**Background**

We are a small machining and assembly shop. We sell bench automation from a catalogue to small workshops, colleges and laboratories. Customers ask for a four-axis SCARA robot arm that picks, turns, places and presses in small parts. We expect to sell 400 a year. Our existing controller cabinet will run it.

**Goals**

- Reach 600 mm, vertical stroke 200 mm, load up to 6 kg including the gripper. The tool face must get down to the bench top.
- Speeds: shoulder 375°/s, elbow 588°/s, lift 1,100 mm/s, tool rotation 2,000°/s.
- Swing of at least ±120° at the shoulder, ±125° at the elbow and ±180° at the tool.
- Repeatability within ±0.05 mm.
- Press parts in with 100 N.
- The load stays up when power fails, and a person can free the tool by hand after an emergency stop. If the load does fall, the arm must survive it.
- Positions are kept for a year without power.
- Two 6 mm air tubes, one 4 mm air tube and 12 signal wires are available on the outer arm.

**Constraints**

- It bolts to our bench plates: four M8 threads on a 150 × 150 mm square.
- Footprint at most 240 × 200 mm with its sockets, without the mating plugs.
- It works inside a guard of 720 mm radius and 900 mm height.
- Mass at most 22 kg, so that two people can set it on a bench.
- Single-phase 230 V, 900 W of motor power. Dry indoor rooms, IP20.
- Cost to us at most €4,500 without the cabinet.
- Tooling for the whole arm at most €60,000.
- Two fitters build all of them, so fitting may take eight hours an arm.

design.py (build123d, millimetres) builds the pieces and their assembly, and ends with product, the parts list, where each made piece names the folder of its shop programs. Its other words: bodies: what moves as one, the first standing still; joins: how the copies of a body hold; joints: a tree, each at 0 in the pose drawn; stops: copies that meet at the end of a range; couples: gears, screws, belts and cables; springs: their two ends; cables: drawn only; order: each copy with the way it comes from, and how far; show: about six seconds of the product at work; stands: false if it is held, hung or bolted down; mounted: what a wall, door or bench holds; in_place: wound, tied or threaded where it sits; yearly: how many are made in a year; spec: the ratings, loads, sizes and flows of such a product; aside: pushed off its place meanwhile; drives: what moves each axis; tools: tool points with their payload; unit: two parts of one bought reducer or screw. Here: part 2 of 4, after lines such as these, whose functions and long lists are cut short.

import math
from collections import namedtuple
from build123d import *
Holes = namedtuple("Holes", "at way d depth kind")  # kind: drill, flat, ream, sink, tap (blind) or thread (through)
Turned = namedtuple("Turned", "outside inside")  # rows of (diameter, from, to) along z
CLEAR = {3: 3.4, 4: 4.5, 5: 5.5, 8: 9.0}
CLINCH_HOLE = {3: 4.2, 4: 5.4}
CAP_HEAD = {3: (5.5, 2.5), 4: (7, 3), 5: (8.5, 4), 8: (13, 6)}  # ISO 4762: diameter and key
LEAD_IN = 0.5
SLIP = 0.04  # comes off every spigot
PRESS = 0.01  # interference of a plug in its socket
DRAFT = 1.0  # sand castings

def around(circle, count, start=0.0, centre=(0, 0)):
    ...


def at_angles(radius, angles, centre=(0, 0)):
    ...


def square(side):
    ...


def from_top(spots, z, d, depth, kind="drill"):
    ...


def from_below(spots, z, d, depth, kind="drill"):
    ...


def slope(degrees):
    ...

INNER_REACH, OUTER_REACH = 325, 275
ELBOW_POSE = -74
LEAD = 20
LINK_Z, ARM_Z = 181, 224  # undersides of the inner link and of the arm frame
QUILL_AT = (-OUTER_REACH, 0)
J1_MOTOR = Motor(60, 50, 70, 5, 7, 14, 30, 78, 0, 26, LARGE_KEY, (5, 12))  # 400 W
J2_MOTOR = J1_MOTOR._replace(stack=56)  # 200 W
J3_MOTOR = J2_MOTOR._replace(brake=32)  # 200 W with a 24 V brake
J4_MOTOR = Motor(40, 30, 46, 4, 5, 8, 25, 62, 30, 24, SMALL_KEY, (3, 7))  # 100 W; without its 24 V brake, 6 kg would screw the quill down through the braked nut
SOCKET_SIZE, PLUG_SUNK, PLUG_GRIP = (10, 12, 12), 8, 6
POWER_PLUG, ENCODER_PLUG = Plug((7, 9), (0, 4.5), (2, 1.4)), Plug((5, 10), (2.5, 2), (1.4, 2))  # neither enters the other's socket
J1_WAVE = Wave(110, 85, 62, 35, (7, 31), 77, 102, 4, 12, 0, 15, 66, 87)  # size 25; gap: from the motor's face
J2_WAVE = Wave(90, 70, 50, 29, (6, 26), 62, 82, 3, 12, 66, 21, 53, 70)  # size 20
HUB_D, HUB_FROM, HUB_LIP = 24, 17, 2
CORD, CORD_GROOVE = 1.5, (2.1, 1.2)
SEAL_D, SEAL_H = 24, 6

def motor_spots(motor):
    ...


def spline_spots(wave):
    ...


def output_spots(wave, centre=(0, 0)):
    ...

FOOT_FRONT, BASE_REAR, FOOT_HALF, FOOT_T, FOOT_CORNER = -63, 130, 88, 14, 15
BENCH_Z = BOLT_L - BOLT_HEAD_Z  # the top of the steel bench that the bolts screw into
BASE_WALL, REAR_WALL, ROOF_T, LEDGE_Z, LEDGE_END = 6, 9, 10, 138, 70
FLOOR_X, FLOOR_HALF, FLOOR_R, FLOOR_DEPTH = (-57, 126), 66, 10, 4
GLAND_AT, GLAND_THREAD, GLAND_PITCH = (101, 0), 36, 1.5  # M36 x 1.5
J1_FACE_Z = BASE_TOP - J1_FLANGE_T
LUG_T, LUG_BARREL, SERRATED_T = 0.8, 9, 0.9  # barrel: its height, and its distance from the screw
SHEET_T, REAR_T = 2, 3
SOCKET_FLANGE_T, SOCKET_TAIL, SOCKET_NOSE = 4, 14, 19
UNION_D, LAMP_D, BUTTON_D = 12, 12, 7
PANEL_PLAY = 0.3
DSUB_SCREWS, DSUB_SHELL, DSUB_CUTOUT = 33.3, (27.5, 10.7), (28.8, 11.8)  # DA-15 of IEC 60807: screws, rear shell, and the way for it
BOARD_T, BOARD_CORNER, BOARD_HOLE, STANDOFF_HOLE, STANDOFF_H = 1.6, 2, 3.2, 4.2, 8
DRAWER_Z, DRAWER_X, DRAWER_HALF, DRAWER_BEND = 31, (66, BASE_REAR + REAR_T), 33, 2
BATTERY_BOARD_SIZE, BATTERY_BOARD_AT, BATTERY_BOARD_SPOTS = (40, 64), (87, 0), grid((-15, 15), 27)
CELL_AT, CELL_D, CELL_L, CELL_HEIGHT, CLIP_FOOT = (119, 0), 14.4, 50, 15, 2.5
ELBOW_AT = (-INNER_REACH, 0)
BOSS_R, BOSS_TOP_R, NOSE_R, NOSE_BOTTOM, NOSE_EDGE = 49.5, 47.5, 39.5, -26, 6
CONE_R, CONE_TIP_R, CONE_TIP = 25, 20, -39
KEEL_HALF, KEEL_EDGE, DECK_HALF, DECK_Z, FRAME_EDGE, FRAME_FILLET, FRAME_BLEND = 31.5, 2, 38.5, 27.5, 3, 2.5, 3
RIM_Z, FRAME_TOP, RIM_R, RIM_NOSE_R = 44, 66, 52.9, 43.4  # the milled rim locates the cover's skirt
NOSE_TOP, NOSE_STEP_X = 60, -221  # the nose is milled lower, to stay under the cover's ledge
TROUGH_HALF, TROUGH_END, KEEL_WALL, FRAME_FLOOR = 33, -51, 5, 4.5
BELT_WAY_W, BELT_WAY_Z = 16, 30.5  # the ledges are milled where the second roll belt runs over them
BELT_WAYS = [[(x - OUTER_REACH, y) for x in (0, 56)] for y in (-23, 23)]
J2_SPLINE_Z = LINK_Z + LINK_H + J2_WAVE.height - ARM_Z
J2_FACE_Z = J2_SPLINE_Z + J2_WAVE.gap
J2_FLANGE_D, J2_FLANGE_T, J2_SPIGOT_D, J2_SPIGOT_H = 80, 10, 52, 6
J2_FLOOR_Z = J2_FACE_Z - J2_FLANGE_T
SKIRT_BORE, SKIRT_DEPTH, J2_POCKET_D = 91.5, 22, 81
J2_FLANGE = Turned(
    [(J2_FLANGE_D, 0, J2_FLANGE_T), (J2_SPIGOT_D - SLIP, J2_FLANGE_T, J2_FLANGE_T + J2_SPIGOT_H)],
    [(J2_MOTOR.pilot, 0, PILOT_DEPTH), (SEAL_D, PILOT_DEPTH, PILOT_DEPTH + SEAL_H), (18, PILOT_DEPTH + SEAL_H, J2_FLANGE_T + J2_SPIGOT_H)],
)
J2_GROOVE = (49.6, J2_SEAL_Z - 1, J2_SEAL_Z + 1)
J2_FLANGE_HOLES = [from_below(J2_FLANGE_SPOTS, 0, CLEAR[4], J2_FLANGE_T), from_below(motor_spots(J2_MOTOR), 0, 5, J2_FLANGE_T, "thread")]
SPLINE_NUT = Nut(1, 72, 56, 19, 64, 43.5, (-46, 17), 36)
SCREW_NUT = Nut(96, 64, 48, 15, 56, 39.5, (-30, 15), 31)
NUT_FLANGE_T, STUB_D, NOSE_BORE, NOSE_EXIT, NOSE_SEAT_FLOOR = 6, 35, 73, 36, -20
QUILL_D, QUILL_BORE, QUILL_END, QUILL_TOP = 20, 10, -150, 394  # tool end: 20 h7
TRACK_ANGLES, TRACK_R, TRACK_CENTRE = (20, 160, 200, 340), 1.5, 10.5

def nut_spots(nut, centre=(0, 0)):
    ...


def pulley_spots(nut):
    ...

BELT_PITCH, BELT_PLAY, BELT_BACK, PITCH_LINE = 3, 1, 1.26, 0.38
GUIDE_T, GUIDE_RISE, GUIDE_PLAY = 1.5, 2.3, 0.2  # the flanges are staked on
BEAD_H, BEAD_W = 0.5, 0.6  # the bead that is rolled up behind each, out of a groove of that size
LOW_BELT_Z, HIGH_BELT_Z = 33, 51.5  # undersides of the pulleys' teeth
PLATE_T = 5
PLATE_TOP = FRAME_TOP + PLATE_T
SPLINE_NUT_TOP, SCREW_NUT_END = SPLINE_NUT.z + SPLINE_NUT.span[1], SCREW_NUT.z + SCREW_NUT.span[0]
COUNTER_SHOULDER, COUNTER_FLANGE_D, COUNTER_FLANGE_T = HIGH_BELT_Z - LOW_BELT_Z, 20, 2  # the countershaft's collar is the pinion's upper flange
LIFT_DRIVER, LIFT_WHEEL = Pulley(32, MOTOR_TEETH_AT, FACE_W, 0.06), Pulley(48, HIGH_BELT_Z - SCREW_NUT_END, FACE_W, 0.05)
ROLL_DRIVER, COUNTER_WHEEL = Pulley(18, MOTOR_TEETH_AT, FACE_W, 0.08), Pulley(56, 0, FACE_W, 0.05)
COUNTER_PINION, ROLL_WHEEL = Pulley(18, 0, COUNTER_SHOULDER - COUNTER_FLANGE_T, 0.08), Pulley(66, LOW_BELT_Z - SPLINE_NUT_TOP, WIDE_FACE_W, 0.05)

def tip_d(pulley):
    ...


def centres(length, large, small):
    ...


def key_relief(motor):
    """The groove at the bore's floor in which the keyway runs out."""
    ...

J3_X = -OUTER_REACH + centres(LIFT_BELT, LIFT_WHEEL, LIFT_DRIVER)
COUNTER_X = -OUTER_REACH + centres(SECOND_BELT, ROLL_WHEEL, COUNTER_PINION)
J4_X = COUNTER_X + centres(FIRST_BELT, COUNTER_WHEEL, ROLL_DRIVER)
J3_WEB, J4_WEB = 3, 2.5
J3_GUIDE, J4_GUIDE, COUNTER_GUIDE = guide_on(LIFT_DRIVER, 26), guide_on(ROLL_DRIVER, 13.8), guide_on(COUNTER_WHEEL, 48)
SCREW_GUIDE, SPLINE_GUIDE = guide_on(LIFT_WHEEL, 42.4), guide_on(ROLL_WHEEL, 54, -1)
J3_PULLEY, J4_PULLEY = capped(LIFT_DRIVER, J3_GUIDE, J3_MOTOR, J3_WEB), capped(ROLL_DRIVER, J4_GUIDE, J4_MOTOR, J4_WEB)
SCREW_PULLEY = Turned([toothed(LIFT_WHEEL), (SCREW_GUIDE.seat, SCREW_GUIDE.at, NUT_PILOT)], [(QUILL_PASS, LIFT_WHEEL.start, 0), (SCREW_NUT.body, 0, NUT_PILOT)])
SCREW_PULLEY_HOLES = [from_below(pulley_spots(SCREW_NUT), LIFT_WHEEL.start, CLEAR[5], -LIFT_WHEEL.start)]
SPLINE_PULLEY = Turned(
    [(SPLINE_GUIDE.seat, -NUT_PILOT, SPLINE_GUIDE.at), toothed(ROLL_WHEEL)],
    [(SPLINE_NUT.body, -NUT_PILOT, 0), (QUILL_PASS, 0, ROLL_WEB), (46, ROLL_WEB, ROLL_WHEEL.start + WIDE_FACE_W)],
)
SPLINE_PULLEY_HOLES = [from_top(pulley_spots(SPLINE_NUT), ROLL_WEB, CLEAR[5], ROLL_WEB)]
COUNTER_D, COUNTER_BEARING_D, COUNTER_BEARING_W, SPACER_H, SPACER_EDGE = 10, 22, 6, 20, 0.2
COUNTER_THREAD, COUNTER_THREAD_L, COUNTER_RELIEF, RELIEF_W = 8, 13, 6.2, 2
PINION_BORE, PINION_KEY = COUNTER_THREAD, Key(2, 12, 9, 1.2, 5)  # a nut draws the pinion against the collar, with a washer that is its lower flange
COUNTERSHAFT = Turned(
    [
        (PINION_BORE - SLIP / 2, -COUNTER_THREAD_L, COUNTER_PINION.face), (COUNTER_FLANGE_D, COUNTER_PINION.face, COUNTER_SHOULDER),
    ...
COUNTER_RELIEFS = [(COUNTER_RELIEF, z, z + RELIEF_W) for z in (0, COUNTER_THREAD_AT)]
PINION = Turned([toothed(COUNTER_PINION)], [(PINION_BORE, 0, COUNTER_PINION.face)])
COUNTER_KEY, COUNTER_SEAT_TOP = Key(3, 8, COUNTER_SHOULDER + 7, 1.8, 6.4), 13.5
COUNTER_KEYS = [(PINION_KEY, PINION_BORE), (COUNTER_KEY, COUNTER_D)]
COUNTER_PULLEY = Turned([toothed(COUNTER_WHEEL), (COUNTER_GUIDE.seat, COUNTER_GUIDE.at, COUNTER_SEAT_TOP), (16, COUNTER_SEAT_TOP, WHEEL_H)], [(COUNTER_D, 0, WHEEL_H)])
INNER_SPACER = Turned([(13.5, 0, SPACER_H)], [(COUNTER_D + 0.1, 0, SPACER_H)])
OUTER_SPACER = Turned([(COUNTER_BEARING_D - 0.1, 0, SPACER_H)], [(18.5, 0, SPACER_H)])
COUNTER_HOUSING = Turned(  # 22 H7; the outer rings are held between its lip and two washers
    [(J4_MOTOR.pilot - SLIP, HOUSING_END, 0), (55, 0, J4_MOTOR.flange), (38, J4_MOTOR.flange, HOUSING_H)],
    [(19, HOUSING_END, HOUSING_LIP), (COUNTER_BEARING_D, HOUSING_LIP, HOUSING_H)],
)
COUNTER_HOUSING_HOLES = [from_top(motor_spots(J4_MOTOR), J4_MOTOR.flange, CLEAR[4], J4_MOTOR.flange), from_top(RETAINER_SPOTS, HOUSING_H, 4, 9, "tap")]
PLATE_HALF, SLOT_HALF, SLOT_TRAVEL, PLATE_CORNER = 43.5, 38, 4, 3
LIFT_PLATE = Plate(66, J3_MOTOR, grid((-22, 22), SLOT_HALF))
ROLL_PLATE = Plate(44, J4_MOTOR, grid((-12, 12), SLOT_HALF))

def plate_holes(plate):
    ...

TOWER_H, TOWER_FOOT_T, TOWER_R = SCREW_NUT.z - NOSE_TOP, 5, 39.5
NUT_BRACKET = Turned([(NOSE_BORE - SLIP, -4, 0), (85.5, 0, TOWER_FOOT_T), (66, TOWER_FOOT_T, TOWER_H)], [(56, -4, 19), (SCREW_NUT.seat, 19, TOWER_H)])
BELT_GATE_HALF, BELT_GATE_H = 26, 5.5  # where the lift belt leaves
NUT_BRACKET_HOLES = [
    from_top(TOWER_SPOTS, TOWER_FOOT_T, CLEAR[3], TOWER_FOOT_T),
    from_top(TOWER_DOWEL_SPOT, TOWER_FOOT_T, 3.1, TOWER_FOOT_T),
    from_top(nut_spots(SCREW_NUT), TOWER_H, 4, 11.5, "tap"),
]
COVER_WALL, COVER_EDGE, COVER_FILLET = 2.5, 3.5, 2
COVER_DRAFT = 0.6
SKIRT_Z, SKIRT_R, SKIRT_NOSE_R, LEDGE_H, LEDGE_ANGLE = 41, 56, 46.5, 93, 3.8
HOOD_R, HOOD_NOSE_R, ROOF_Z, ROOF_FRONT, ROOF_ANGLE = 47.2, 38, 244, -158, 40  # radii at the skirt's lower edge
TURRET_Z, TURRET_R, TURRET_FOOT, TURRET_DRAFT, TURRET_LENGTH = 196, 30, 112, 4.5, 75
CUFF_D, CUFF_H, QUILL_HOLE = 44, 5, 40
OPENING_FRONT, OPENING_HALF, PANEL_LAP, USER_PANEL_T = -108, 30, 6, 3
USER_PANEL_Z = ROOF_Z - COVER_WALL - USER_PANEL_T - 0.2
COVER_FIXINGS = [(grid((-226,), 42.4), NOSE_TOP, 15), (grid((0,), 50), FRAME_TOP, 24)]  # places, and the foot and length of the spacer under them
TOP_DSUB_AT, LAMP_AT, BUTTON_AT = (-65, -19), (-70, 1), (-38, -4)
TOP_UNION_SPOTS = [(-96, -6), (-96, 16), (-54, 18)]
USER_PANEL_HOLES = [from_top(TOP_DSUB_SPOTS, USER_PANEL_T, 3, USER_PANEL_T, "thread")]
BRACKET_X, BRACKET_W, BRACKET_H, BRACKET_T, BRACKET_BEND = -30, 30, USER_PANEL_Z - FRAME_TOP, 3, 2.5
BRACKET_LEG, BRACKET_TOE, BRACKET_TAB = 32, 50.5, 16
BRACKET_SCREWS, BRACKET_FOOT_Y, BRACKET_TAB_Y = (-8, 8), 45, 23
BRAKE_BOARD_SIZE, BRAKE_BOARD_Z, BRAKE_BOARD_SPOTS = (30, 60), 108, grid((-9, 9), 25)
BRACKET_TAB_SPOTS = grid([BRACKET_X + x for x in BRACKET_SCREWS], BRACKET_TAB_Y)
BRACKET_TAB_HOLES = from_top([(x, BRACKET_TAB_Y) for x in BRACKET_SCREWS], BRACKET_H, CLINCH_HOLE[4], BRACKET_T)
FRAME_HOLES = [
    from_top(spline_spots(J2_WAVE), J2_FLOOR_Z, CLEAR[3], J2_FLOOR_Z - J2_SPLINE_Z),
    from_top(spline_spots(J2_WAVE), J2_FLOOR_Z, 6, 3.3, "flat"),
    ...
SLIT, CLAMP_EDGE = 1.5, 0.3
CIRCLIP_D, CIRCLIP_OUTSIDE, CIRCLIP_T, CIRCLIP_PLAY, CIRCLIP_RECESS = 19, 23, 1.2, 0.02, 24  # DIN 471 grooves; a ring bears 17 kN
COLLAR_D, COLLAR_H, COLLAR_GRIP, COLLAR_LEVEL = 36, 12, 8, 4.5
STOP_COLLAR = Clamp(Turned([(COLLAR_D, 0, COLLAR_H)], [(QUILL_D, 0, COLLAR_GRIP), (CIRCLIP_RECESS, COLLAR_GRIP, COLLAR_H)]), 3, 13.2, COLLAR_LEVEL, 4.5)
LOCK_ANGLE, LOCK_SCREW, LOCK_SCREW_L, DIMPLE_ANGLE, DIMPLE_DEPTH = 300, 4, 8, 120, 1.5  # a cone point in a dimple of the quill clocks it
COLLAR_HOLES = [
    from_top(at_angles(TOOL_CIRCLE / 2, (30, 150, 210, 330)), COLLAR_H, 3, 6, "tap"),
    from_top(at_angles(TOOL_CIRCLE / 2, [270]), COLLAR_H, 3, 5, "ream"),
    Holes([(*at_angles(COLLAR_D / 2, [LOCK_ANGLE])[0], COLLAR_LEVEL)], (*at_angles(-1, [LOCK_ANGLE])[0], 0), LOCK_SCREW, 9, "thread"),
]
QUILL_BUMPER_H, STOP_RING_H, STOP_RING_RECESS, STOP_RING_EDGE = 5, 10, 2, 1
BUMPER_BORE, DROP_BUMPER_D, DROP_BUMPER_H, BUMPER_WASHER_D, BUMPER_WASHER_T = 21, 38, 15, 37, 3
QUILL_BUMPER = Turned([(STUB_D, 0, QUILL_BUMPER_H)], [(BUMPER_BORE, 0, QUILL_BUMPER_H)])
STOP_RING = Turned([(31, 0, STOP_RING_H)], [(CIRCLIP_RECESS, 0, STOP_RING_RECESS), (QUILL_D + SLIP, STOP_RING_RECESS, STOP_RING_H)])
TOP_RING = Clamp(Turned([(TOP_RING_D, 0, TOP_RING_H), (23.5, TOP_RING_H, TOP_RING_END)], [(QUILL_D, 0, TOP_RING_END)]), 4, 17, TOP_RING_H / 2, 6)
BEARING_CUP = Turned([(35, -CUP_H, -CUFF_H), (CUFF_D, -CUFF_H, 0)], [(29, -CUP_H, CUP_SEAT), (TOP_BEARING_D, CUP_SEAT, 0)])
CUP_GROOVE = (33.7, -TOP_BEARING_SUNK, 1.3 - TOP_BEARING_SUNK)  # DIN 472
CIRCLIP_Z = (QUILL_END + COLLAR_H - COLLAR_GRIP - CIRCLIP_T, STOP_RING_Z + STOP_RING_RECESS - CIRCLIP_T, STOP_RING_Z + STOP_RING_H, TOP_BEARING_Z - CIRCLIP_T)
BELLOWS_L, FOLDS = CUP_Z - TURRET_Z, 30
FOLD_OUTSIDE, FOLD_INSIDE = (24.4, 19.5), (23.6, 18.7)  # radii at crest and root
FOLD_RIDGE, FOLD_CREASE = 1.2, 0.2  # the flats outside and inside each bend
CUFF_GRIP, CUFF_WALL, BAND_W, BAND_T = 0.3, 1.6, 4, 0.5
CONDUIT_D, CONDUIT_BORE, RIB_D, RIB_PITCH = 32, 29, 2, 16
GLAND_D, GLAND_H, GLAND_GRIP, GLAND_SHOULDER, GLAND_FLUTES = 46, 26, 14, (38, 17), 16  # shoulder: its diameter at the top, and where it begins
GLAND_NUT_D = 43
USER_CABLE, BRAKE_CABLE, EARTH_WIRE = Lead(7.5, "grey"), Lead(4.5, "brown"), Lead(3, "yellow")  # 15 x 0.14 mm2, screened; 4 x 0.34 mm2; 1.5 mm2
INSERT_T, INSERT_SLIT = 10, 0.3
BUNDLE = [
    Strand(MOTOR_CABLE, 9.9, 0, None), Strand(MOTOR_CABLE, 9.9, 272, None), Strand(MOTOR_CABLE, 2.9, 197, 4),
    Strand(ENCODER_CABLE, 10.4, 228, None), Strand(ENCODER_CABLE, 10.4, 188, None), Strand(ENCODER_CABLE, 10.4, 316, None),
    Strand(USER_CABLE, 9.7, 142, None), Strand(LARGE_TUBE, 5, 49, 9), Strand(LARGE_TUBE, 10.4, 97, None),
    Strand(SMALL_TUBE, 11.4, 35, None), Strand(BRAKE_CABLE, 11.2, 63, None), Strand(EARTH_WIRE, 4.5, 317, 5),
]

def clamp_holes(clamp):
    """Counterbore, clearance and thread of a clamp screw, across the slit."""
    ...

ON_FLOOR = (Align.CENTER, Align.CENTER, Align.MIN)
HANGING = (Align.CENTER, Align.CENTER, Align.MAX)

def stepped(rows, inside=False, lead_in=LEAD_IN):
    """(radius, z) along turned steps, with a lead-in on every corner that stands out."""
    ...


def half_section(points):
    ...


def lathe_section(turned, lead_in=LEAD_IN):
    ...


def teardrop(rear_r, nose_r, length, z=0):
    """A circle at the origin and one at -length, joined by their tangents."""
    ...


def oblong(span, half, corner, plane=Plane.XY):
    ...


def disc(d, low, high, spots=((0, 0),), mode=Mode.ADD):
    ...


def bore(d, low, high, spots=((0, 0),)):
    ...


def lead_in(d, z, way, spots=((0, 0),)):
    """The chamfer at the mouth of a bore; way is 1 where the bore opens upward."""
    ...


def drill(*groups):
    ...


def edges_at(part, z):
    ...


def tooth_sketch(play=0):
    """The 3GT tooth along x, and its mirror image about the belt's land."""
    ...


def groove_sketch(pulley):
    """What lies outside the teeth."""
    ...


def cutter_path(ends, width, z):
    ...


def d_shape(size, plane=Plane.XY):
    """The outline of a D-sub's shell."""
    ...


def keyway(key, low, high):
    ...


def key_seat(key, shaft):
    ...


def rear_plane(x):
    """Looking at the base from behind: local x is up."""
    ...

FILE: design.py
# ================================================================ outer arm


def nose_section():
    with BuildSketch(Plane.XZ) as section:
        Polygon((0, CONE_TIP), (CONE_TIP_R, CONE_TIP), (CONE_R, NOSE_BOTTOM - 2), (NOSE_R, NOSE_BOTTOM), (NOSE_R, RIM_Z + 2), (0, RIM_Z + 2), align=None)
        fillet([corner for corner in section.vertices() if CONE_TIP < corner.Y < 0], NOSE_EDGE)
    return section.sketch


def mirrored_section(foot, side, radii):
    """A section across the arm, from the corners of one side; the first of them are rounded."""
    with BuildSketch(Plane.YZ) as section:
        Polygon(*foot, *side, *[(-y, z) for y, z in side[::-1]], align=None)
        for spot, radius in zip(side, radii):
            if radius:
                fillet(section.vertices().filter_by(lambda corner: math.dist((abs(corner.X), corner.Y), spot) < 0.01), radius)
    return section.sketch


def beam_section():
    """Keel and deck."""
    rise = slope(DRAFT)
    side = [(KEEL_HALF, KEEL_HALF * rise), (KEEL_HALF, DECK_Z), (DECK_HALF, DECK_Z + (DECK_HALF - KEEL_HALF) * rise), (DECK_HALF, RIM_Z + 2)]
    return mirrored_section([(0, 0)], side, (KEEL_EDGE, FRAME_FILLET, FRAME_EDGE))


def neck_section():
    """Where the deck runs up into the rim."""
    neck = RIM_Z + 1.2
    return mirrored_section([], [(DECK_HALF, neck - 5), (DECK_HALF, neck - 1), (DECK_HALF + 4, neck), (DECK_HALF + 4, neck + 1)], (0, FRAME_FILLET))


def trough_section():
    """The room for the belts."""
    keel, floor = KEEL_HALF - KEEL_WALL, DECK_Z + FRAME_FLOOR
    side = [(keel, FRAME_FLOOR), (keel, floor), (TROUGH_HALF, floor), (TROUGH_HALF, FRAME_TOP)]
    with BuildSketch(Plane.YZ.offset(TROUGH_END)) as section:
        Polygon(*side, *[(-y, z) for y, z in side[::-1]], align=None)
        fillet(section.vertices().group_by(Axis.Y)[0] + section.vertices().group_by(Axis.Y)[1], 2.5)
    return section.sketch


def frame_body(rim_stock=0):
    """The outside of the casting; it parts in the plane y = 0."""
    beam, neck, nose, below = beam_section(), neck_section(), nose_section(), 2 * FRAME_BLEND
    seams = lambda part: part.edges(Select.NEW).filter_by(lambda edge: edge.bounding_box().min.Z < RIM_Z)
    with BuildPart() as body:
        extrude(beam, OUTER_REACH, dir=(-1, 0, 0))
        with Locations(QUILL_AT):
            add(Solid.revolve(nose.face(), 360, Axis.Z))
        fillet(seams(body), FRAME_BLEND)
        with Locations((0, 0, -below)):
            Cone(BOSS_R + (BOSS_R - BOSS_TOP_R) * below / (RIM_Z + 2), BOSS_TOP_R, RIM_Z + 2 + below, align=ON_FLOOR)
        fillet(seams(body), FRAME_BLEND)
        bore(2 * (BOSS_R + below), -below, 0)
        extrude(neck, OUTER_REACH, dir=(-1, 0, 0))
        with BuildPart():
            extrude(teardrop(RIM_R + rim_stock, RIM_NOSE_R + rim_stock, OUTER_REACH, RIM_Z), FRAME_TOP - RIM_Z)
            for side in (-1, 1):
                split(bisect_by=Plane((0, 0, RIM_Z), z_dir=(0, side * slope(DRAFT), 1)))
    return body.part


def make_frame():
    body = frame_body()
    with BuildPart() as frame:
        add(body)
        extrude(trough_section(), OUTER_REACH + TROUGH_END, dir=(-1, 0, 0), mode=Mode.SUBTRACT)
        # elbow: strain wave unit from below, motor flange from above
        bore(SKIRT_BORE, 0, SKIRT_DEPTH)
        bore(J2_WAVE.spline, SKIRT_DEPTH, J2_SPLINE_Z)
        lead_in(J2_WAVE.spline, SKIRT_DEPTH, -1)
        bore(J2_SPIGOT_D, J2_SPLINE_Z, J2_FLOOR_Z)
        lead_in(J2_SPIGOT_D, J2_FLOOR_Z, 1)
        bore(J2_POCKET_D, J2_FLOOR_Z, FRAME_TOP)
        # nose: seats of the spline nut and of the screw nut's bracket
        with Locations((NOSE_STEP_X, 0, NOSE_TOP)):
            Box(OUTER_REACH, 2 * RIM_R, FRAME_TOP, align=(Align.MAX, Align.CENTER, Align.MIN), mode=Mode.SUBTRACT)
        bore(NOSE_BORE, SPLINE_NUT.z, NOSE_TOP, [QUILL_AT])
        lead_in(NOSE_BORE, NOSE_TOP, 1, [QUILL_AT])
        for ends in BELT_WAYS:
            extrude(cutter_path(ends, BELT_WAY_W, BELT_WAY_Z), RIM_Z - BELT_WAY_Z, mode=Mode.SUBTRACT)
        bore(SPLINE_NUT.seat, NOSE_SEAT_FLOOR, SPLINE_NUT.z, [QUILL_AT])
        lead_in(SPLINE_NUT.seat, SPLINE_NUT.z, 1, [QUILL_AT])
        bore(NOSE_EXIT, CONE_TIP, NOSE_SEAT_FLOOR, [QUILL_AT])
        drill(*FRAME_HOLES)
    return frame.part


def make_j2_flange():
    with BuildPart() as flange:
        revolve(lathe_section(J2_FLANGE), Axis.Z)
        revolve(lathe_section(Turned([(J2_SPIGOT_D + 1, *J2_GROOVE[1:])], [J2_GROOVE]), 0), Axis.Z, mode=Mode.SUBTRACT)
        drill(*J2_FLANGE_HOLES)
    return flange.part


def make_nut_bracket():
    with BuildPart() as bracket:
        revolve(lathe_section(NUT_BRACKET), Axis.Z)
        with Locations((0, 0, BELT_GATE_H)):
            Box(NOSE_BORE, 2 * BELT_GATE_HALF, TOWER_H, align=(Align.MIN, Align.CENTER, Align.MAX), mode=Mode.SUBTRACT)
        drill(*NUT_BRACKET_HOLES)
    return bracket.part


def slotted_plate(plate):
    with BuildPart() as part:
        with BuildSketch():
            RectangleRounded(plate.length, 2 * PLATE_HALF, PLATE_CORNER)
            Circle((plate.motor.pilot + PANEL_PLAY) / 2, mode=Mode.SUBTRACT)
            with Locations(*plate.slots):
                SlotCenterToCenter(SLOT_TRAVEL, CLEAR[4], mode=Mode.SUBTRACT)
        extrude(amount=PLATE_T)
        drill(*plate_holes(plate))
    return part.part


def make_lift_plate():
    return slotted_plate(LIFT_PLATE)


def make_roll_plate():
    return slotted_plate(ROLL_PLATE)


def pulley_blank(turned, pulley, holes=(), key=None):
    """A pulley without a flange."""
    with BuildPart() as blank:
        revolve(lathe_section(turned), Axis.Z)
        extrude(groove_sketch(pulley), pulley.face, mode=Mode.SUBTRACT)
        drill(*holes)
        if key:
            keyway(key, *turned.inside[0][1:])
    return blank.part


def capped_blank(turned, pulley, motor):
    solid = pulley_blank(turned._replace(inside=[]), pulley)
    with BuildPart() as blank:
        add(solid)
        bore(*turned.inside[0])
        lead_in(motor.shaft, pulley.start, -1)
        bore(*key_relief(motor))
        keyway(motor.key, *turned.inside[0][1:])
        bore(CLEAR[motor.end_thread[0]], *turned.outside[-1][1:])
    return blank.part


def staked(blank, guide):
    bead, groove = (sorted(guide.at + guide.way * (GUIDE_T + BEAD_W * step) for step in (k, k + 1)) for k in (0, 1))
    with BuildPart() as pulley:
        add(blank)
        revolve(lathe_section(Turned([(guide.seat + 2 * BEAD_H, *bead)], [(guide.seat - BEAD_H, *bead)]), 0), Axis.Z)
        revolve(lathe_section(Turned([(guide.seat + BEAD_H, *groove)], [(guide.seat - 2 * BEAD_H, *groove)]), 0), Axis.Z, mode=Mode.SUBTRACT)
    return pulley.part


def j3_blank():
    return capped_blank(J3_PULLEY, LIFT_DRIVER, J3_MOTOR)


def j4_blank():
    return capped_blank(J4_PULLEY, ROLL_DRIVER, J4_MOTOR)


def screw_blank():
    return pulley_blank(SCREW_PULLEY, LIFT_WHEEL, SCREW_PULLEY_HOLES)


def spline_blank():
    return pulley_blank(SPLINE_PULLEY, ROLL_WHEEL, SPLINE_PULLEY_HOLES)


def counter_blank():
    return pulley_blank(COUNTER_PULLEY, COUNTER_WHEEL, key=COUNTER_KEY)


def make_j3_pulley():
    return staked(j3_blank(), J3_GUIDE)


def make_j4_pulley():
    return staked(j4_blank(), J4_GUIDE)


def make_screw_pulley():
    return staked(screw_blank(), SCREW_GUIDE)


def make_spline_pulley():
    return staked(spline_blank(), SPLINE_GUIDE)


def make_counter_pulley():
    return staked(counter_blank(), COUNTER_GUIDE)


def make_pinion():
    return pulley_blank(PINION, COUNTER_PINION, key=PINION_KEY)


def make_guide(guide):
    return make_ring_washer(guide.seat + GUIDE_PLAY, guide.d, GUIDE_T)


def make_countershaft():
    with BuildPart() as shaft:
        revolve(lathe_section(COUNTERSHAFT), Axis.Z)
        for relief in COUNTER_RELIEFS:
            revolve(lathe_section(Turned([(COUNTER_THREAD + 1, *relief[1:])], [relief]), 0), Axis.Z, mode=Mode.SUBTRACT)
        for key, d in COUNTER_KEYS:
            extrude(key_seat(key, d), key.w, mode=Mode.SUBTRACT)
    return shaft.part


def make_counter_housing():
    with BuildPart() as housing:
        revolve(lathe_section(COUNTER_HOUSING), Axis.Z)
        drill(*COUNTER_HOUSING_HOLES)
    return housing.part


def make_inner_spacer():
    with BuildPart() as spacer:
        revolve(lathe_section(INNER_SPACER, SPACER_EDGE), Axis.Z)
    return spacer.part


def make_outer_spacer():
    with BuildPart() as spacer:
        revolve(lathe_section(OUTER_SPACER, SPACER_EDGE), Axis.Z)
    return spacer.part


def make_conduit_bracket():
    inner, outer, top = BRACKET_LEG, BRACKET_LEG + BRACKET_T, BRACKET_H
    with BuildPart() as bracket:
        with BuildSketch(Plane.YZ) as section:
            Polygon((inner, 0), (BRACKET_TOE, 0), (BRACKET_TOE, BRACKET_T), (outer, BRACKET_T), (outer, top), (BRACKET_TAB, top), (BRACKET_TAB, top - BRACKET_T), (inner, top - BRACKET_T), align=None)
            for radius, corners in ((BRACKET_BEND, [(outer, BRACKET_T), (inner, top - BRACKET_T)]), (BRACKET_BEND + BRACKET_T, [(inner, 0), (outer, top)])):
                fillet([corner for corner in section.vertices() if any(math.dist((corner.X, corner.Y), spot) < 0.01 for spot in corners)], radius)
        extrude(amount=BRACKET_W / 2, both=True)
        bore(CLEAR[4], 0, BRACKET_T, [(x, BRACKET_FOOT_Y) for x in BRACKET_SCREWS])
        drill(BRACKET_TAB_HOLES, Holes([(x, inner, BRAKE_BOARD_Z + z) for x, z in BRAKE_BOARD_SPOTS], (0, 1, 0), STANDOFF_HOLE, BRACKET_T, "drill"))
    return bracket.part


def panel_plan(grow, z=0):
    """Round about the elbow's axis and square in front."""
    with BuildSketch(Plane.XY.offset(z)) as plan:
        Circle(OPENING_HALF + grow)
        Rectangle(grow - OPENING_FRONT, 2 * (OPENING_HALF + grow), align=(Align.MAX, Align.CENTER))
        fillet(plan.vertices().group_by(Axis.X)[0], 6 + grow)
    return plan.sketch


def make_user_panel():
    with BuildPart() as panel:
        extrude(panel_plan(PANEL_LAP), USER_PANEL_T)
        extrude(d_shape(DSUB_CUTOUT, Plane(TOP_DSUB_AT)), USER_PANEL_T, mode=Mode.SUBTRACT)
        for d, spots in ((GLAND_THREAD, [(0, 0)]), (UNION_D, TOP_UNION_SPOTS), (LAMP_D, [LAMP_AT]), (BUTTON_D, [BUTTON_AT])):
            bore(d + PANEL_PLAY, 0, USER_PANEL_T, spots)
        bore(CLEAR[4], 0, USER_PANEL_T, BRACKET_TAB_SPOTS)
        drill(*USER_PANEL_HOLES)
    return panel.part


def tilted(x, z, degrees, sunk):
    """A plane through (x, z) that rises toward the elbow, moved sunk into the cover."""
    return Plane((x, 0, z), z_dir=(-slope(degrees), 0, 1)).offset(-sunk)


def cover_form(sunk):
    """Skirt, hood and turret as one solid: the outside, or with sunk the room within."""
    turret_foot_r = TURRET_R + (TURRET_Z - TURRET_FOOT) * slope(TURRET_DRAFT) - sunk
    with BuildPart() as form:
        with BuildPart() as hood:
            extrude(teardrop(HOOD_R - sunk, HOOD_NOSE_R - sunk, OUTER_REACH, SKIRT_Z), ROOF_Z - sunk - SKIRT_Z, taper=COVER_DRAFT)
            split(bisect_by=tilted(ROOF_FRONT, ROOF_Z, ROOF_ANGLE, sunk), keep=Keep.BOTTOM)
            fillet(hood.edges().filter_by(lambda edge: edge.bounding_box().min.Z > SKIRT_Z + 1), COVER_EDGE - sunk)
        with BuildPart() as skirt:
            extrude(teardrop(SKIRT_R - sunk, SKIRT_NOSE_R - sunk, OUTER_REACH, SKIRT_Z), LEDGE_H, taper=COVER_DRAFT)
            split(bisect_by=tilted(0, LEDGE_H, LEDGE_ANGLE, sunk), keep=Keep.BOTTOM)
            fillet(skirt.edges().filter_by(lambda edge: edge.bounding_box().min.Z > SKIRT_Z + 1), COVER_EDGE - 0.7 - sunk)
        with BuildPart() as turret:
            with BuildSketch(Plane.XY.offset(TURRET_FOOT)):
                with Locations((TURRET_LENGTH / 2 - OUTER_REACH, 0)):
                    SlotCenterToCenter(TURRET_LENGTH, 2 * turret_foot_r)
            extrude(amount=TURRET_Z - sunk - TURRET_FOOT, taper=TURRET_DRAFT)
            fillet(edges_at(turret, TURRET_Z - sunk), COVER_EDGE - 0.5 - sunk)
        if not sunk:
            fillet(form.edges(Select.NEW), COVER_FILLET)
        ledge = form.faces().filter_by(tilted(0, LEDGE_H, LEDGE_ANGLE, sunk)).sort_by(SortBy.AREA)[-1]
        fillet(ledge.inner_wires()[0].edges(), COVER_FILLET)
    return form.part


def cover_outside():
    form = cover_form(0)
    with BuildPart() as outside:
        add(form)
        with Locations((*QUILL_AT, TURRET_Z)):
            Cone(CUFF_D / 2, CUFF_D / 2 - CUFF_H * slope(1), CUFF_H, align=ON_FLOOR)
        for spots, foot, spacer in COVER_FIXINGS:
            with Locations(*[(x, y, foot + spacer + COVER_WALL) for x, y in spots]):
                Cylinder(3, 2, align=ON_FLOOR, mode=Mode.SUBTRACT)
    return outside.part


def cover_room():
    """All that the core forms: the room, the openings and the screw holes."""
    form = cover_form(COVER_WALL)
    with BuildPart() as room:
        add(form)
        for spots, foot, spacer in COVER_FIXINGS:
            bore(7, foot + spacer, foot + spacer + 2, spots)
            disc(CLEAR[3], foot + spacer - 1, foot + spacer + COVER_WALL, spots)
        extrude(panel_plan(0, ROOF_Z - COVER_WALL), COVER_WALL, taper=3)
        with Locations((*QUILL_AT, TURRET_Z - COVER_WALL)):
            Cone(QUILL_HOLE / 2 + (CUFF_H + COVER_WALL) * slope(1), QUILL_HOLE / 2, CUFF_H + COVER_WALL, align=ON_FLOOR)
    return room.part


def make_cover():
    outside, room = cover_outside(), cover_room()
    with BuildPart() as cover:
        add(outside)
        add(room, mode=Mode.SUBTRACT)
    return cover.part

# ================================================================ on the quill


def slit_clamp(clamp, *holes):
    radius, height = clamp.turned.outside[0][0] / 2, clamp.turned.outside[-1][2]
    seat, *through = clamp_holes(clamp)
    with BuildPart() as ring:
        revolve(lathe_section(clamp.turned, CLAMP_EDGE), Axis.Z)
        drill(seat, *through, *holes)
        with Locations((clamp.seat, clamp.offset, clamp.level)):  # the seat is open toward the rim, and leaves no sharp lip
            Box(radius, radius, seat.d, align=(Align.MIN, Align.MIN, Align.CENTER), mode=Mode.SUBTRACT)
        Box(SLIT, radius + 1, height, align=(Align.CENTER, Align.MIN, Align.MIN), mode=Mode.SUBTRACT)
    return ring.part


def make_stop_collar():
    return slit_clamp(STOP_COLLAR, *COLLAR_HOLES)


def make_top_ring():
    return slit_clamp(TOP_RING)


def make_stop_ring():
    with BuildPart() as ring:
        revolve(half_section(stepped(STOP_RING.outside, False, STOP_RING_EDGE) + stepped(STOP_RING.inside, True, SPACER_EDGE)[::-1]), Axis.Z)
    return ring.part


def make_bearing_cup():
    with BuildPart() as cup:
        revolve(lathe_section(BEARING_CUP), Axis.Z)
        bore(*CUP_GROOVE)
    return cup.part


def make_quill_bumper():
    with BuildPart() as bumper:
        revolve(lathe_section(QUILL_BUMPER, 0), Axis.Z)
    return bumper.part


def make_drop_bumper():
    with BuildPart() as bumper:
        disc(DROP_BUMPER_D, 0, DROP_BUMPER_H)
        bore(BUMPER_BORE, 0, DROP_BUMPER_H)
    return bumper.part


def bellows_line(inside):
    """(radius, z) along the outside or the inside."""
    radii, pitch = FOLD_INSIDE if inside else FOLD_OUTSIDE, (BELLOWS_L - 2 * CUFF_H) / FOLDS
    cuff = CUFF_D / 2 + (-CUFF_GRIP if inside else CUFF_WALL)
    folds = [(radii[k % 2], CUFF_H + (pitch * k + side * (FOLD_RIDGE if k % 2 == inside else FOLD_CREASE)) / 2) for k in range(1, 2 * FOLDS) for side in (-1, 1)]
    return [(cuff, 0), (cuff, CUFF_H), *folds, (cuff, BELLOWS_L - CUFF_H), (cuff, BELLOWS_L)]


def make_bellows():
    with BuildPart() as bellows:
        revolve(half_section(bellows_line(False) + bellows_line(True)[::-1]), Axis.Z)
    return bellows.part


# ================================================================ bought: motors (face at z = 0, shaft up)


def motor_section(motor, z):
    """Square, with the corners relieved for the screws."""
    notch = motor.size - 2 * (motor_spots(motor)[0][0] - motor.screw)
    with BuildSketch(Plane.XY.offset(z)) as section:
        Rectangle(motor.size, motor.size)
        with GridLocations(motor.size, motor.size, 2, 2):
            RectangleRounded(notch, notch, motor.screw, mode=Mode.SUBTRACT)
    return section.sketch


def socket_spots(motor):
    """Mouths of the power socket and of the encoder socket."""
    out, back = motor.size / 2 + SOCKET_SIZE[0] / 2, motor.stack + motor.brake + motor.encoder
    if motor.size < 60:
        return (out, 0, 8 - motor.stack), (-out, 0, 8 - back)
    return (out, 11, 8 - motor.stack), (out, -11, 8 - back)


def plug_shape(plug, play, mode):
    for (x, y), spot in ((plug.size, (0, 0)), (plug.key, plug.key_at)):
        with Locations(spot):
            Box(x + play, y + play, PLUG_SUNK, align=ON_FLOOR, mode=mode)


def socket(spot, plug):
    with Locations(spot):
        Box(*SOCKET_SIZE, align=ON_FLOOR)
        plug_shape(plug, 0, Mode.SUBTRACT)


def make_plug(plug):
    with BuildPart() as body:
        plug_shape(plug, PRESS, Mode.ADD)
        Box(*SOCKET_SIZE[:2], PLUG_GRIP, align=HANGING)
    return body.part


def rotor_d(motor):
    return motor.size / 2


def make_motor_case(motor):
    with BuildPart() as case:
        with BuildSketch():
            Rectangle(motor.size, motor.size)
            Circle(motor.circle / 2 + motor.screw - 0.5, mode=Mode.INTERSECT)
        extrude(amount=-motor.flange)
        extrude(motor_section(motor, 0), -motor.stack)
        disc(motor.pilot - SLIP, 0, 3)
        bore(CLEAR[motor.screw], -motor.flange, 0, motor_spots(motor))
        bore(motor.shaft + 0.06, -motor.stack, 3)
        bore(rotor_d(motor) - 4 + 0.06, 3 - motor.stack, -3)
        bore(motor.size - 10, 10 - motor.stack, -10)
        socket(socket_spots(motor)[0], POWER_PLUG)
    return case.part


def make_motor_winding(motor):
    with BuildPart() as winding:
        disc(motor.size - 10, 16 - motor.stack, -16)
        disc(motor.size - 14, 11 - motor.stack, -11)
        bore(rotor_d(motor) + 1, -motor.stack, 0)
    return winding.part


def make_motor_rotor(motor):
    tail, back = motor.stack + motor.brake + 10, motor.stack
    with BuildPart() as rotor:
        disc(motor.shaft, -tail, motor.reach)
        chamfer(edges_at(rotor, motor.reach), LEAD_IN)
        disc(rotor_d(motor), 16 - back, -16)  # magnets
        disc(rotor_d(motor) - 4, -10, -3.05)  # front bearing
        disc(rotor_d(motor) - 4, 3.05 - back, 10 - back)  # rear bearing
        disc(motor.size - 16, -tail, 1 - tail)  # code disc
        if motor.brake:
            disc(motor.size - 16, -back - 8, -back - 4)  # friction disc
        extrude(key_seat(motor.key, motor.shaft), motor.key.w, mode=Mode.SUBTRACT)
        bore(motor.end_thread[0], motor.reach - motor.end_thread[1], motor.reach)
    return rotor.part


def make_motor_brake(motor):
    with BuildPart() as brake:
        extrude(motor_section(motor, -motor.stack), -motor.brake)
        bore(motor.shaft + 2, -motor.stack - motor.brake, -motor.stack)
        bore(motor.size - 14, -motor.stack - 8.2, -motor.stack - 3.8)
        with Locations(Plane((motor.size / 2, 0, -motor.stack - motor.brake / 2), z_dir=(1, 0, 0))):
            Cylinder(3, 3, align=ON_FLOOR)  # grommet of its lead
    return brake.part


def make_motor_encoder(motor):
    front = -motor.stack - motor.brake
    with BuildPart() as encoder:
        extrude(motor_section(motor, front), -motor.encoder)
        chamfer(edges_at(encoder, front - motor.encoder), 1)
        bore(motor.size - 12, front - 14, front)
        socket(socket_spots(motor)[1], ENCODER_PLUG)
    return encoder.part


def make_key(key, shaft):
    """In its shaft's coordinates."""
    with BuildPart() as bar:
        extrude(key_seat(key, shaft), key.w)
    return bar.part


# ================================================================ bought: strain wave units (z = 0 toward the motor)


def race(wave, play):
    """The square track of the crossed rollers."""
    r, z, half = wave.spline / 2 + 0.25, sum(wave.ring) / 2, wave.screw - 0.5 + play
    return half_section([(r - half, z), (r, z - half), (r + half, z), (r, z + half)])


def cord_groove(bore_d, face, way):
    middle, (width, depth) = bore_d + CORD, CORD_GROOVE
    span = sorted((face, face - way * depth))
    return lathe_section(Turned([(middle + width, *span)], [(middle - width, *span)]), 0)


def spline_holes(wave):
    return from_below(spline_spots(wave), 0, wave.screw, 3 * wave.screw, "thread")


def output_holes(wave):
    return from_top(output_spots(wave), wave.ring[1], wave.screw, 3 * wave.screw + 2, "thread")


def make_circular_spline(wave):
    top = wave.ring[1] - 1
    with BuildPart() as spline:
        revolve(lathe_section(Turned([(wave.spline - SLIP, 0, top)], [(wave.gear + 0.2, 0, 12), (wave.gear + 3, 12, top)]), 0.3), Axis.Z)
        revolve(race(wave, 0), Axis.Z)
        revolve(cord_groove(wave.spline_seal, 0, -1), Axis.Z, mode=Mode.SUBTRACT)
        drill(spline_holes(wave))
    return spline.part


def make_output_ring(wave):
    with BuildPart() as ring:
        revolve(lathe_section(Turned([(wave.outer - SLIP, *wave.ring)], [(wave.spline + 1, *wave.ring)])), Axis.Z)
        revolve(race(wave, 0.04), Axis.Z, mode=Mode.SUBTRACT)
        drill(output_holes(wave))
    return ring.part


def make_flexspline(wave):
    cup, boss, low, high = wave.gear / 2, wave.output_seal / 2 - 4, wave.ring[1], wave.height
    rim = (wave.outer - SLIP) / 2
    with BuildPart() as hat:
        revolve(half_section([(cup - 0.8, 1), (cup, 1), (cup, low), (rim, low), (rim, high - 0.3), (rim - 0.3, high), (boss, high), (boss, low + 0.8), (cup - 0.8, low + 0.8)]), Axis.Z)
        if wave.pilot:
            revolve(lathe_section(Turned([(wave.pilot - SLIP, high - 1, high + 2)], [(2 * boss, high - 1, high + 2)]), 0.3), Axis.Z)
        revolve(cord_groove(wave.output_seal, high, 1), Axis.Z, mode=Mode.SUBTRACT)
        bore(CLEAR[wave.screw], low, high, output_spots(wave))
    return hat.part


def make_wave_generator(wave, motor):
    """In the motor's coordinates."""
    major = wave.gear / 2 - 0.83
    with BuildPart() as generator:
        with BuildSketch(Plane.XY.offset(wave.gap + 3)):
            Ellipse(major, major - 0.6)
        extrude(amount=8)
        disc(HUB_D, HUB_FROM, motor.reach + HUB_LIP)
        bore(motor.shaft + 0.02, HUB_FROM, motor.reach)
        bore(CLEAR[5], motor.reach, motor.reach + HUB_LIP)
        keyway(motor.key, HUB_FROM, motor.reach)
    return generator.part


def make_o_ring(bore_d):
    with BuildPart() as ring:
        Torus((bore_d + CORD) / 2, CORD / 2)
    return ring.part


def make_shaft_seal():
    shaft, rim = J1_MOTOR.shaft / 2, SEAL_D / 2 + 0.1  # its rubber coat is oversize
    with BuildPart() as seal:
        revolve(half_section([(shaft + 0.6, 0), (rim, 0), (rim, SEAL_H), (rim - 1.5, SEAL_H), (rim - 1.5, 1.5), (shaft + 1.8, 1.5), (shaft + 1.5, 5), (shaft + 0.4, 5), (shaft, 4.2), (shaft, 3.8)]), Axis.Z)
    return seal.part


# ================================================================ bought: ball screw spline, bearings, belts


def make_quill():
    length, clips = QUILL_TOP - QUILL_END, [z - QUILL_END for z in CIRCLIP_Z]
    with BuildPart() as turn:
        with BuildSketch(Plane.XZ):
            with Locations((TRACK_CENTRE + 0.2, 0)):
                Circle(TRACK_R + 0.2)
        sweep(path=Edge.make_helix(LEAD, LEAD, TRACK_CENTRE + 0.2), is_frenet=True)
    with BuildPart() as quill:
        revolve(lathe_section(Turned([(QUILL_D, 0, length)], [(QUILL_BORE, 0, length)])), Axis.Z)
        for z in range(5 * LEAD, int(clips[-1]) - LEAD, LEAD):
            with Locations(Pos(0, 0, z) * Rot(0, 0, TRACK_ANGLES[0])):
                add(turn.part, mode=Mode.SUBTRACT)
        bore(2 * TRACK_R, 0, length, at_angles(TRACK_CENTRE, TRACK_ANGLES))
        for span in [(z - CIRCLIP_PLAY, z + CIRCLIP_T + CIRCLIP_PLAY) for z in clips]:
            revolve(lathe_section(Turned([(QUILL_D + 1, *span)], [(CIRCLIP_D, *span)]), 0), Axis.Z, mode=Mode.SUBTRACT)
        floor = at_angles(QUILL_D / 2 - DIMPLE_DEPTH, [DIMPLE_ANGLE])[0]
        with Locations(Plane((*floor, COLLAR_H - COLLAR_LEVEL), z_dir=(*floor, 0))):
            Cone(LOCK_SCREW / 2 - DIMPLE_DEPTH, LOCK_SCREW / 2 + 1, DIMPLE_DEPTH + 1, align=ON_FLOOR, mode=Mode.SUBTRACT)
    return quill.part


def ball_rows(nut, play, mode):
    with Locations((0, 0, 1), (0, 0, 5 - nut.seat_length)):
        Torus(nut.body / 2 + 0.2, 2 + play, mode=mode)


def make_nut_ring(nut):
    with BuildPart() as ring:
        revolve(lathe_section(Turned([(nut.seat - SLIP, -nut.seat_length, 0), (nut.flange, 0, NUT_FLANGE_T)], [(nut.body + 0.8, -nut.seat_length, NUT_FLANGE_T)]), 0.3), Axis.Z)
        ball_rows(nut, 0.03, Mode.SUBTRACT)
        bore(CLEAR[4], 0, NUT_FLANGE_T, nut_spots(nut))
    return ring.part


SPLINE_NUT_HOLES = from_top(pulley_spots(SPLINE_NUT), SPLINE_NUT.span[1], 5, 10, "thread")
SCREW_NUT_HOLES = from_below(pulley_spots(SCREW_NUT), SCREW_NUT.span[0], 5, 11, "thread")


def make_spline_nut():
    nut, (low, high) = SPLINE_NUT, SPLINE_NUT.span
    with BuildPart() as body:
        revolve(lathe_section(Turned([(STUB_D, low, -nut.seat_length), (nut.body - SLIP, -nut.seat_length, high)], [(QUILL_D + 0.06, low, high)])), Axis.Z)
        ball_rows(nut, 0, Mode.ADD)
        disc(2 * TRACK_R - 0.06, low + 4, high - 4, at_angles(TRACK_CENTRE, TRACK_ANGLES))  # the loaded rows of balls
        drill(SPLINE_NUT_HOLES)
    return body.part


def make_screw_nut():
    nut = SCREW_NUT
    with BuildPart() as body:
        revolve(lathe_section(Turned([(nut.body - SLIP, *nut.span)], [(QUILL_D + 0.06, *nut.span)])), Axis.Z)
        ball_rows(nut, 0, Mode.ADD)
        drill(SCREW_NUT_HOLES)
    return body.part


def make_bearing_ring(bore_d, outer_d, width, outer):
    """The inner ring, or the outer ring with balls and shields."""
    land = 0.32 * (outer_d - bore_d)
    with BuildPart() as ring:
        disc(outer_d if outer else bore_d + land, 0, width)
        bore(bore_d + land + 0.1 if outer else bore_d, 0, width)
        if outer:
            bore(outer_d - land, 0, 0.3)
            bore(outer_d - land, width - 0.3, width)
    return ring.part


def make_belt(length, large, small):
    """Round the large pulley at the origin and the small one on +x."""
    span, big, little = centres(length, large, small), tip_d(large) / 2, tip_d(small) / 2
    back, face = teardrop(little + BELT_BACK, big + BELT_BACK, span), teardrop(little, big, span)
    wrap = math.degrees(math.acos((big - little) / span))
    teeth = [Rot(0, 0, a) * Pos(big, 0) for k in range(large.teeth) if wrap < (a := 360 * k / large.teeth) < 360 - wrap]
    teeth += [Pos(span, 0) * Rot(0, 0, a) * Pos(little, 0) for k in range(small.teeth) if not wrap <= (a := 360 * k / small.teeth) <= 360 - wrap]
    straight = span * math.sin(math.radians(wrap))
    teeth += [Rot(0, 0, side * wrap) * Pos(big, -side * k * BELT_PITCH) for k in range(3, int(straight / BELT_PITCH) - 1) for side in (-1, 1)]
    tooth = tooth_sketch()
    with BuildPart() as belt:
        with BuildSketch():
            with Locations((span, 0)):
                add(back)
                add(face, mode=Mode.SUBTRACT)
            with Locations(*teeth):
                add(tooth)
        extrude(amount=large.face - BELT_PLAY)
    return belt.part


def make_bellows_band():
    """As it is closed, sunk a tenth into the cuff."""
    inside = CUFF_D + 2 * CUFF_WALL - 0.2
    with BuildPart() as band:
        disc(inside + 2 * BAND_T, 0, BAND_W)
        bore(inside, 0, BAND_W)
    return band.part


def make_circlip(inside, outside):
    """Without lugs."""
    with BuildPart() as clip:
        with BuildSketch():
            Circle(outside / 2)
            Circle(inside / 2, mode=Mode.SUBTRACT)
            Rectangle(2, outside, align=(Align.CENTER, Align.MAX), mode=Mode.SUBTRACT)
        extrude(amount=CIRCLIP_T)
    return clip.part


# ================================================================ bought: fasteners (head on z = 0, shank down)


def hexagon(across, low, high, mode=Mode.ADD):
    with BuildSketch(Plane.XY.offset(low)) as plan:
        RegularPolygon(across / 2, 6, major_radius=False)
    extrude(plan.sketch, high - low, mode=mode)


def shank(d, length):
    return [(0, -length), (0.39 * d, -length), (d / 2, 0.12 * d - length)]


def make_cap_screw(d, length):
    head, key = CAP_HEAD[d]
    with BuildPart() as screw:
        revolve(half_section(shank(d, length) + [(d / 2, 0), (head / 2, 0), (head / 2, 0.9 * d), (head / 2 - 0.1 * d, d), (0, d)]), Axis.Z)
        hexagon(key, 0.45 * d, d, Mode.SUBTRACT)
    return screw.part


def make_button_screw(d, length):
    head, key, height = 1.9 * d, {3: 2, 4: 2.5}[d], 0.55 * d
    with BuildPart() as screw:
        revolve(half_section(shank(d, length) + [(d / 2, 0), (head / 2, 0), (head / 2, 0.15 * height), (0.4 * head, 0.6 * height), (0.22 * head, height), (0, height)]), Axis.Z)
        hexagon(key, 0.3 * height, height, Mode.SUBTRACT)
    return screw.part


def make_sunk_screw(d, length):
    with BuildPart() as screw:
        revolve(half_section(shank(d, length) + [(d / 2, -0.62 * d), (1.12 * d, 0), (0, 0)]), Axis.Z)
        hexagon(2, -1.3, 0, Mode.SUBTRACT)
    return screw.part


def make_cone_screw(d, length):
    with BuildPart() as screw:
        revolve(half_section([(0, -length), (d / 2 - DIMPLE_DEPTH, -length), (d / 2, DIMPLE_DEPTH - length), (d / 2, 0), (0, 0)]), Axis.Z)
        hexagon(d / 2, -2, 0, Mode.SUBTRACT)
    return screw.part


def make_ring_washer(hole, outer, thickness):
    with BuildPart() as washer:
        disc(outer, 0, thickness)
        bore(hole, 0, thickness)
    return washer.part


def make_washer(d, large=False):
    return make_ring_washer(*{4: (4.3, 12, 1) if large else (4.3, 9, 0.8), 5: (5.3, 10, 1), 8: (8.4, COUNTER_FLANGE_D, GUIDE_T) if large else (8.4, 16, 1.6)}[d])


def make_nut(d, across, height):
    with BuildPart() as nut:
        hexagon(across, 0, height)
        bore(d, 0, height)
    return nut.part


def make_lock_nut():
    with BuildPart() as nut:
        hexagon(13, 0, 6.8)
        with Locations((0, 0, 6.8)):
            Cone(6.1, 5.2, 2.4, align=ON_FLOOR)
        bore(COUNTER_THREAD, 0, 9.2)
    return nut.part


def make_dowel(d, length):
    with BuildPart() as dowel:
        revolve(lathe_section(Turned([(d, 0, length)], []), 0.3), Axis.Z)
    return dowel.part


def make_hex_spacer(length, stud):
    with BuildPart() as spacer:
        hexagon(4.7, 0, length)
        disc(3, -stud, 0)
        bore(3, length - min(7, length - 1), length)
    return spacer.part


def make_standoff():
    with BuildPart() as standoff:
        disc(STANDOFF_HOLE, 0, STANDOFF_H)
        bore(3, 0, STANDOFF_H)
    return standoff.part


def make_stud(d, length):
    with BuildPart() as stud:
        disc(d, 0, length)
        chamfer(edges_at(stud, length), 0.12 * d)
    return stud.part


def make_clinch_nut(d):
    body, height = {3: (6.3, 1.5), 4: (7.9, 2)}[d]
    with BuildPart() as nut:
        disc(body, 0, height)
        disc(CLINCH_HOLE[d], -0.9, 0)
        bore(d, -0.9, height)
    return nut.part


# ================================================================ bought: fittings (panel's outer face at z = 0)


def make_gland():
    with BuildPart() as gland:
        with BuildSketch(Plane.XZ) as section:
            Polygon((0, 0), (GLAND_D / 2, 0), (GLAND_D / 2, GLAND_SHOULDER[1]), (GLAND_SHOULDER[0] / 2, GLAND_H), (0, GLAND_H), align=None)
            fillet(section.vertices().filter_by(lambda corner: corner.X > 1 and corner.Y > 1), 3)
        revolve(axis=Axis.Z)
        bore(3, 0, GLAND_H, around(GLAND_D + 1.8, GLAND_FLUTES))
        disc(GLAND_THREAD, -ROOF_T, 0)
        bore(CONDUIT_BORE, -ROOF_T, GLAND_H)
        bore(CONDUIT_D + RIB_D, GLAND_H - GLAND_GRIP, GLAND_H)
    return gland.part


def strand_spot(strand):
    return at_angles(strand.radius, [strand.angle])[0]


def make_gland_insert():
    with BuildPart() as insert:
        disc(CONDUIT_BORE, -INSERT_T / 2, INSERT_T / 2)
        for strand in BUNDLE:
            spot, end = strand_spot(strand), strand_spot(strand._replace(radius=CONDUIT_BORE) if strand.slit_to is None else BUNDLE[strand.slit_to])
            bore(strand.lead.d, -INSERT_T / 2, INSERT_T / 2, [spot])
            extrude(cutter_path([spot, end], INSERT_SLIT, -INSERT_T / 2), INSERT_T, mode=Mode.SUBTRACT)
    return insert.part


def make_gland_nut():
    with BuildPart() as nut:
        disc(GLAND_NUT_D, 0, 6)
        with PolarLocations(GLAND_NUT_D / 2, 6):
            Box(3, 4, 6, align=ON_FLOOR, mode=Mode.SUBTRACT)
        bore(GLAND_THREAD, 0, 6)
    return nut.part


def make_union(tube):
    with BuildPart() as union:
        hexagon(14, 0, 3)
        disc(UNION_D, -14, 7.5)
        bore(tube - 1.5, -14, 7.5)
        bore(tube + 0.1, -14, -5)
        bore(tube + 1.5, 2, 7.5)
    return union.part


def make_release_ring(tube):
    with BuildPart() as ring:
        disc(UNION_D - 0.5, 7.5, 10)
        disc(tube + 1.5, 2, 7.5)
        bore(tube + 0.1, 2, 10)
    return ring.part


def socket_holes(inlet):
    return from_top(square(inlet.screws), 0, 3, SOCKET_FLANGE_T, "thread")


def make_round_socket(inlet):
    """The panel's inner face is at z = 0."""
    mouth, floor = inlet.shell - 2, SOCKET_NOSE - 12
    with BuildPart() as body:
        extrude(oblong((-inlet.flange / 2, inlet.flange / 2), inlet.flange / 2, 3), -SOCKET_FLANGE_T)
        disc(inlet.shell, -SOCKET_TAIL, SOCKET_NOSE)
        drill(socket_holes(inlet))
        bore(mouth, floor, SOCKET_NOSE)
        disc(1.5, floor, floor + 8, around(0.76 * mouth, inlet.pins[0]) + around(0.42 * mouth, inlet.pins[1]) + [(0, 0)])
        disc(2, floor, SOCKET_NOSE, [(mouth / 2, 0)])  # key
    return body.part


def make_dsub():
    with BuildPart() as dsub:
        extrude(oblong((-19.6, 19.6), 6.3, 1.5), 1)
        extrude(d_shape((24.6, 7.9)), 7)
        extrude(d_shape(DSUB_SHELL), -10)
        bore(1.1, 2, 7, [(2.74 * (k - 3.5), -1.42) for k in range(8)] + [(2.74 * (k - 3), 1.42) for k in range(7)])
        bore(3.1, 0, 1, around(DSUB_SCREWS, 2))
    return dsub.part


def make_lamp():
    with BuildPart() as lamp:
        with BuildSketch(Plane.XZ):
            with BuildLine():
                Polyline((0, 12), (0, -16), (LAMP_D / 2, -16), (LAMP_D / 2, 0), (8.5, 0), (8.5, 4), (8, 4))
                RadiusArc((8, 4), (0, 12), -8)
            make_face()
        revolve(axis=Axis.Z)
    return lamp.part


def make_button():
    with BuildPart() as button:
        disc(BUTTON_D, -4, 3)
        disc(4, 3, 8)
        disc(9.5, -14, -USER_PANEL_T)
        with Locations((0, 0, -14)):
            Box(6, 0.6, 5, align=HANGING)
    return button.part


def make_earth_lug():
    with BuildPart() as lug:
        with BuildSketch():
            with Locations((LUG_BARREL / 2, 0)):
                SlotCenterToCenter(LUG_BARREL, 4)
            Circle(4)
        extrude(amount=LUG_T)
        disc(EARTH_WIRE.d + 1.6, 0, LUG_BARREL, [(LUG_BARREL, 0)])
        bore(EARTH_WIRE.d + 0.1, 2, LUG_BARREL, [(LUG_BARREL, 0)])
        bore(4.3, 0, LUG_T)
    return lug.part


def make_cell():
    with BuildPart() as cell:
        disc(CELL_D, -CELL_L / 2, CELL_L / 2)
        fillet(cell.edges().filter_by(GeomType.CIRCLE), 0.8)
    return cell.part


def make_cell_clip():
    with BuildPart() as clip:
        with BuildSketch(Plane.XZ):
            Rectangle(12, CELL_HEIGHT - 4, align=(Align.CENTER, Align.MIN))
            with Locations((0, CELL_HEIGHT)):
                Circle(CELL_D / 2 + 1.2)
                Circle(CELL_D / 2, mode=Mode.SUBTRACT)
                Rectangle(CELL_D - 1.2, CELL_D, align=(Align.CENTER, Align.MIN), mode=Mode.SUBTRACT)
        extrude(amount=8, both=True)
        bore(6.2, CLIP_FOOT, CELL_HEIGHT)
        bore(CLEAR[3], 0, CLIP_FOOT)
    return clip.part


# ================================================================ places

FLIP = Rot(180, 0, 0)
BASE = Pos(0, 0, BENCH_Z)
LINK = BASE * Pos(0, 0, LINK_Z)
ARM = BASE * Pos(*ELBOW_AT, ARM_Z) * Rot(0, 0, ELBOW_POSE)
QUILL = ARM * Pos(*QUILL_AT)
FLOOR = BASE * Pos(0, 0, FLOOR_DEPTH - SHEET_T)
REAR = BASE * rear_plane(BASE_REAR).location
REAR_FACE = REAR * Pos(0, 0, REAR_T)
DRAWER = BASE * Pos(0, 0, DRAWER_Z)
PANEL = ARM * Pos(0, 0, USER_PANEL_Z)
PANEL_FACE = PANEL * Pos(0, 0, USER_PANEL_T)
J1_FACE = BASE * Pos(0, 0, J1_FACE_Z)
J2_FACE = ARM * Pos(0, 0, J2_FACE_Z) * Rot(0, 180, 0)
J3_FACE = ARM * Pos(J3_X, 0, PLATE_TOP) * FLIP
J4_SHAFT = ARM * Pos(J4_X, 0, PLATE_TOP) * FLIP
J4_FACE = J4_SHAFT * Rot(0, 0, -90)
MOTORS = [(J1_FACE, J1_MOTOR), (J2_FACE, J2_MOTOR), (J3_FACE, J3_MOTOR), (J4_FACE, J4_MOTOR)]
J1_UNIT = J1_FACE * Pos(0, 0, J1_WAVE.gap)
J2_UNIT = J2_FACE * Pos(0, 0, J2_WAVE.gap)
J2_OUTPUT = BASE * Pos(*ELBOW_AT, ARM_Z + J2_SPLINE_Z) * FLIP
J3_PULLEY_END, J4_PULLEY_END = J3_FACE * Pos(0, 0, J3_MOTOR.reach + J3_WEB), J4_SHAFT * Pos(0, 0, J4_MOTOR.reach + J4_WEB)
COUNTER = ARM * Pos(COUNTER_X, 0, 0)
ON_SCREW_NUT, ON_SPLINE_NUT, ON_COUNTER = QUILL * Pos(0, 0, SCREW_NUT_END), QUILL * Pos(0, 0, SPLINE_NUT_TOP), COUNTER * Pos(0, 0, HIGH_BELT_Z)
BRACKETS = [ARM * Pos(BRACKET_X, 0, FRAME_TOP) * Rot(0, 0, turn) for turn in (0, 180)]
BRACKET_BACK = BRACKETS[0] * Pos(0, BRACKET_LEG + BRACKET_T, BRAKE_BOARD_Z) * Rot(90, 0, 0)
BRAKE_BOARD = BRACKET_BACK * Pos(0, 0, STANDOFF_H)
BATTERY_BOARD = DRAWER * Pos(*BATTERY_BOARD_AT, STANDOFF_H)
CELL = DRAWER * Pos(*CELL_AT, SHEET_T + CELL_HEIGHT) * Rot(90, 0, 0)
COLLAR = QUILL * Pos(0, 0, QUILL_END + COLLAR_H) * Rot(0, 0, DIMPLE_ANGLE + LOCK_ANGLE - 180) * Rot(0, 180, 0)
RING = QUILL * Pos(0, 0, QUILL_TOP) * Rot(0, 0, -90) * Rot(0, 180, 0)
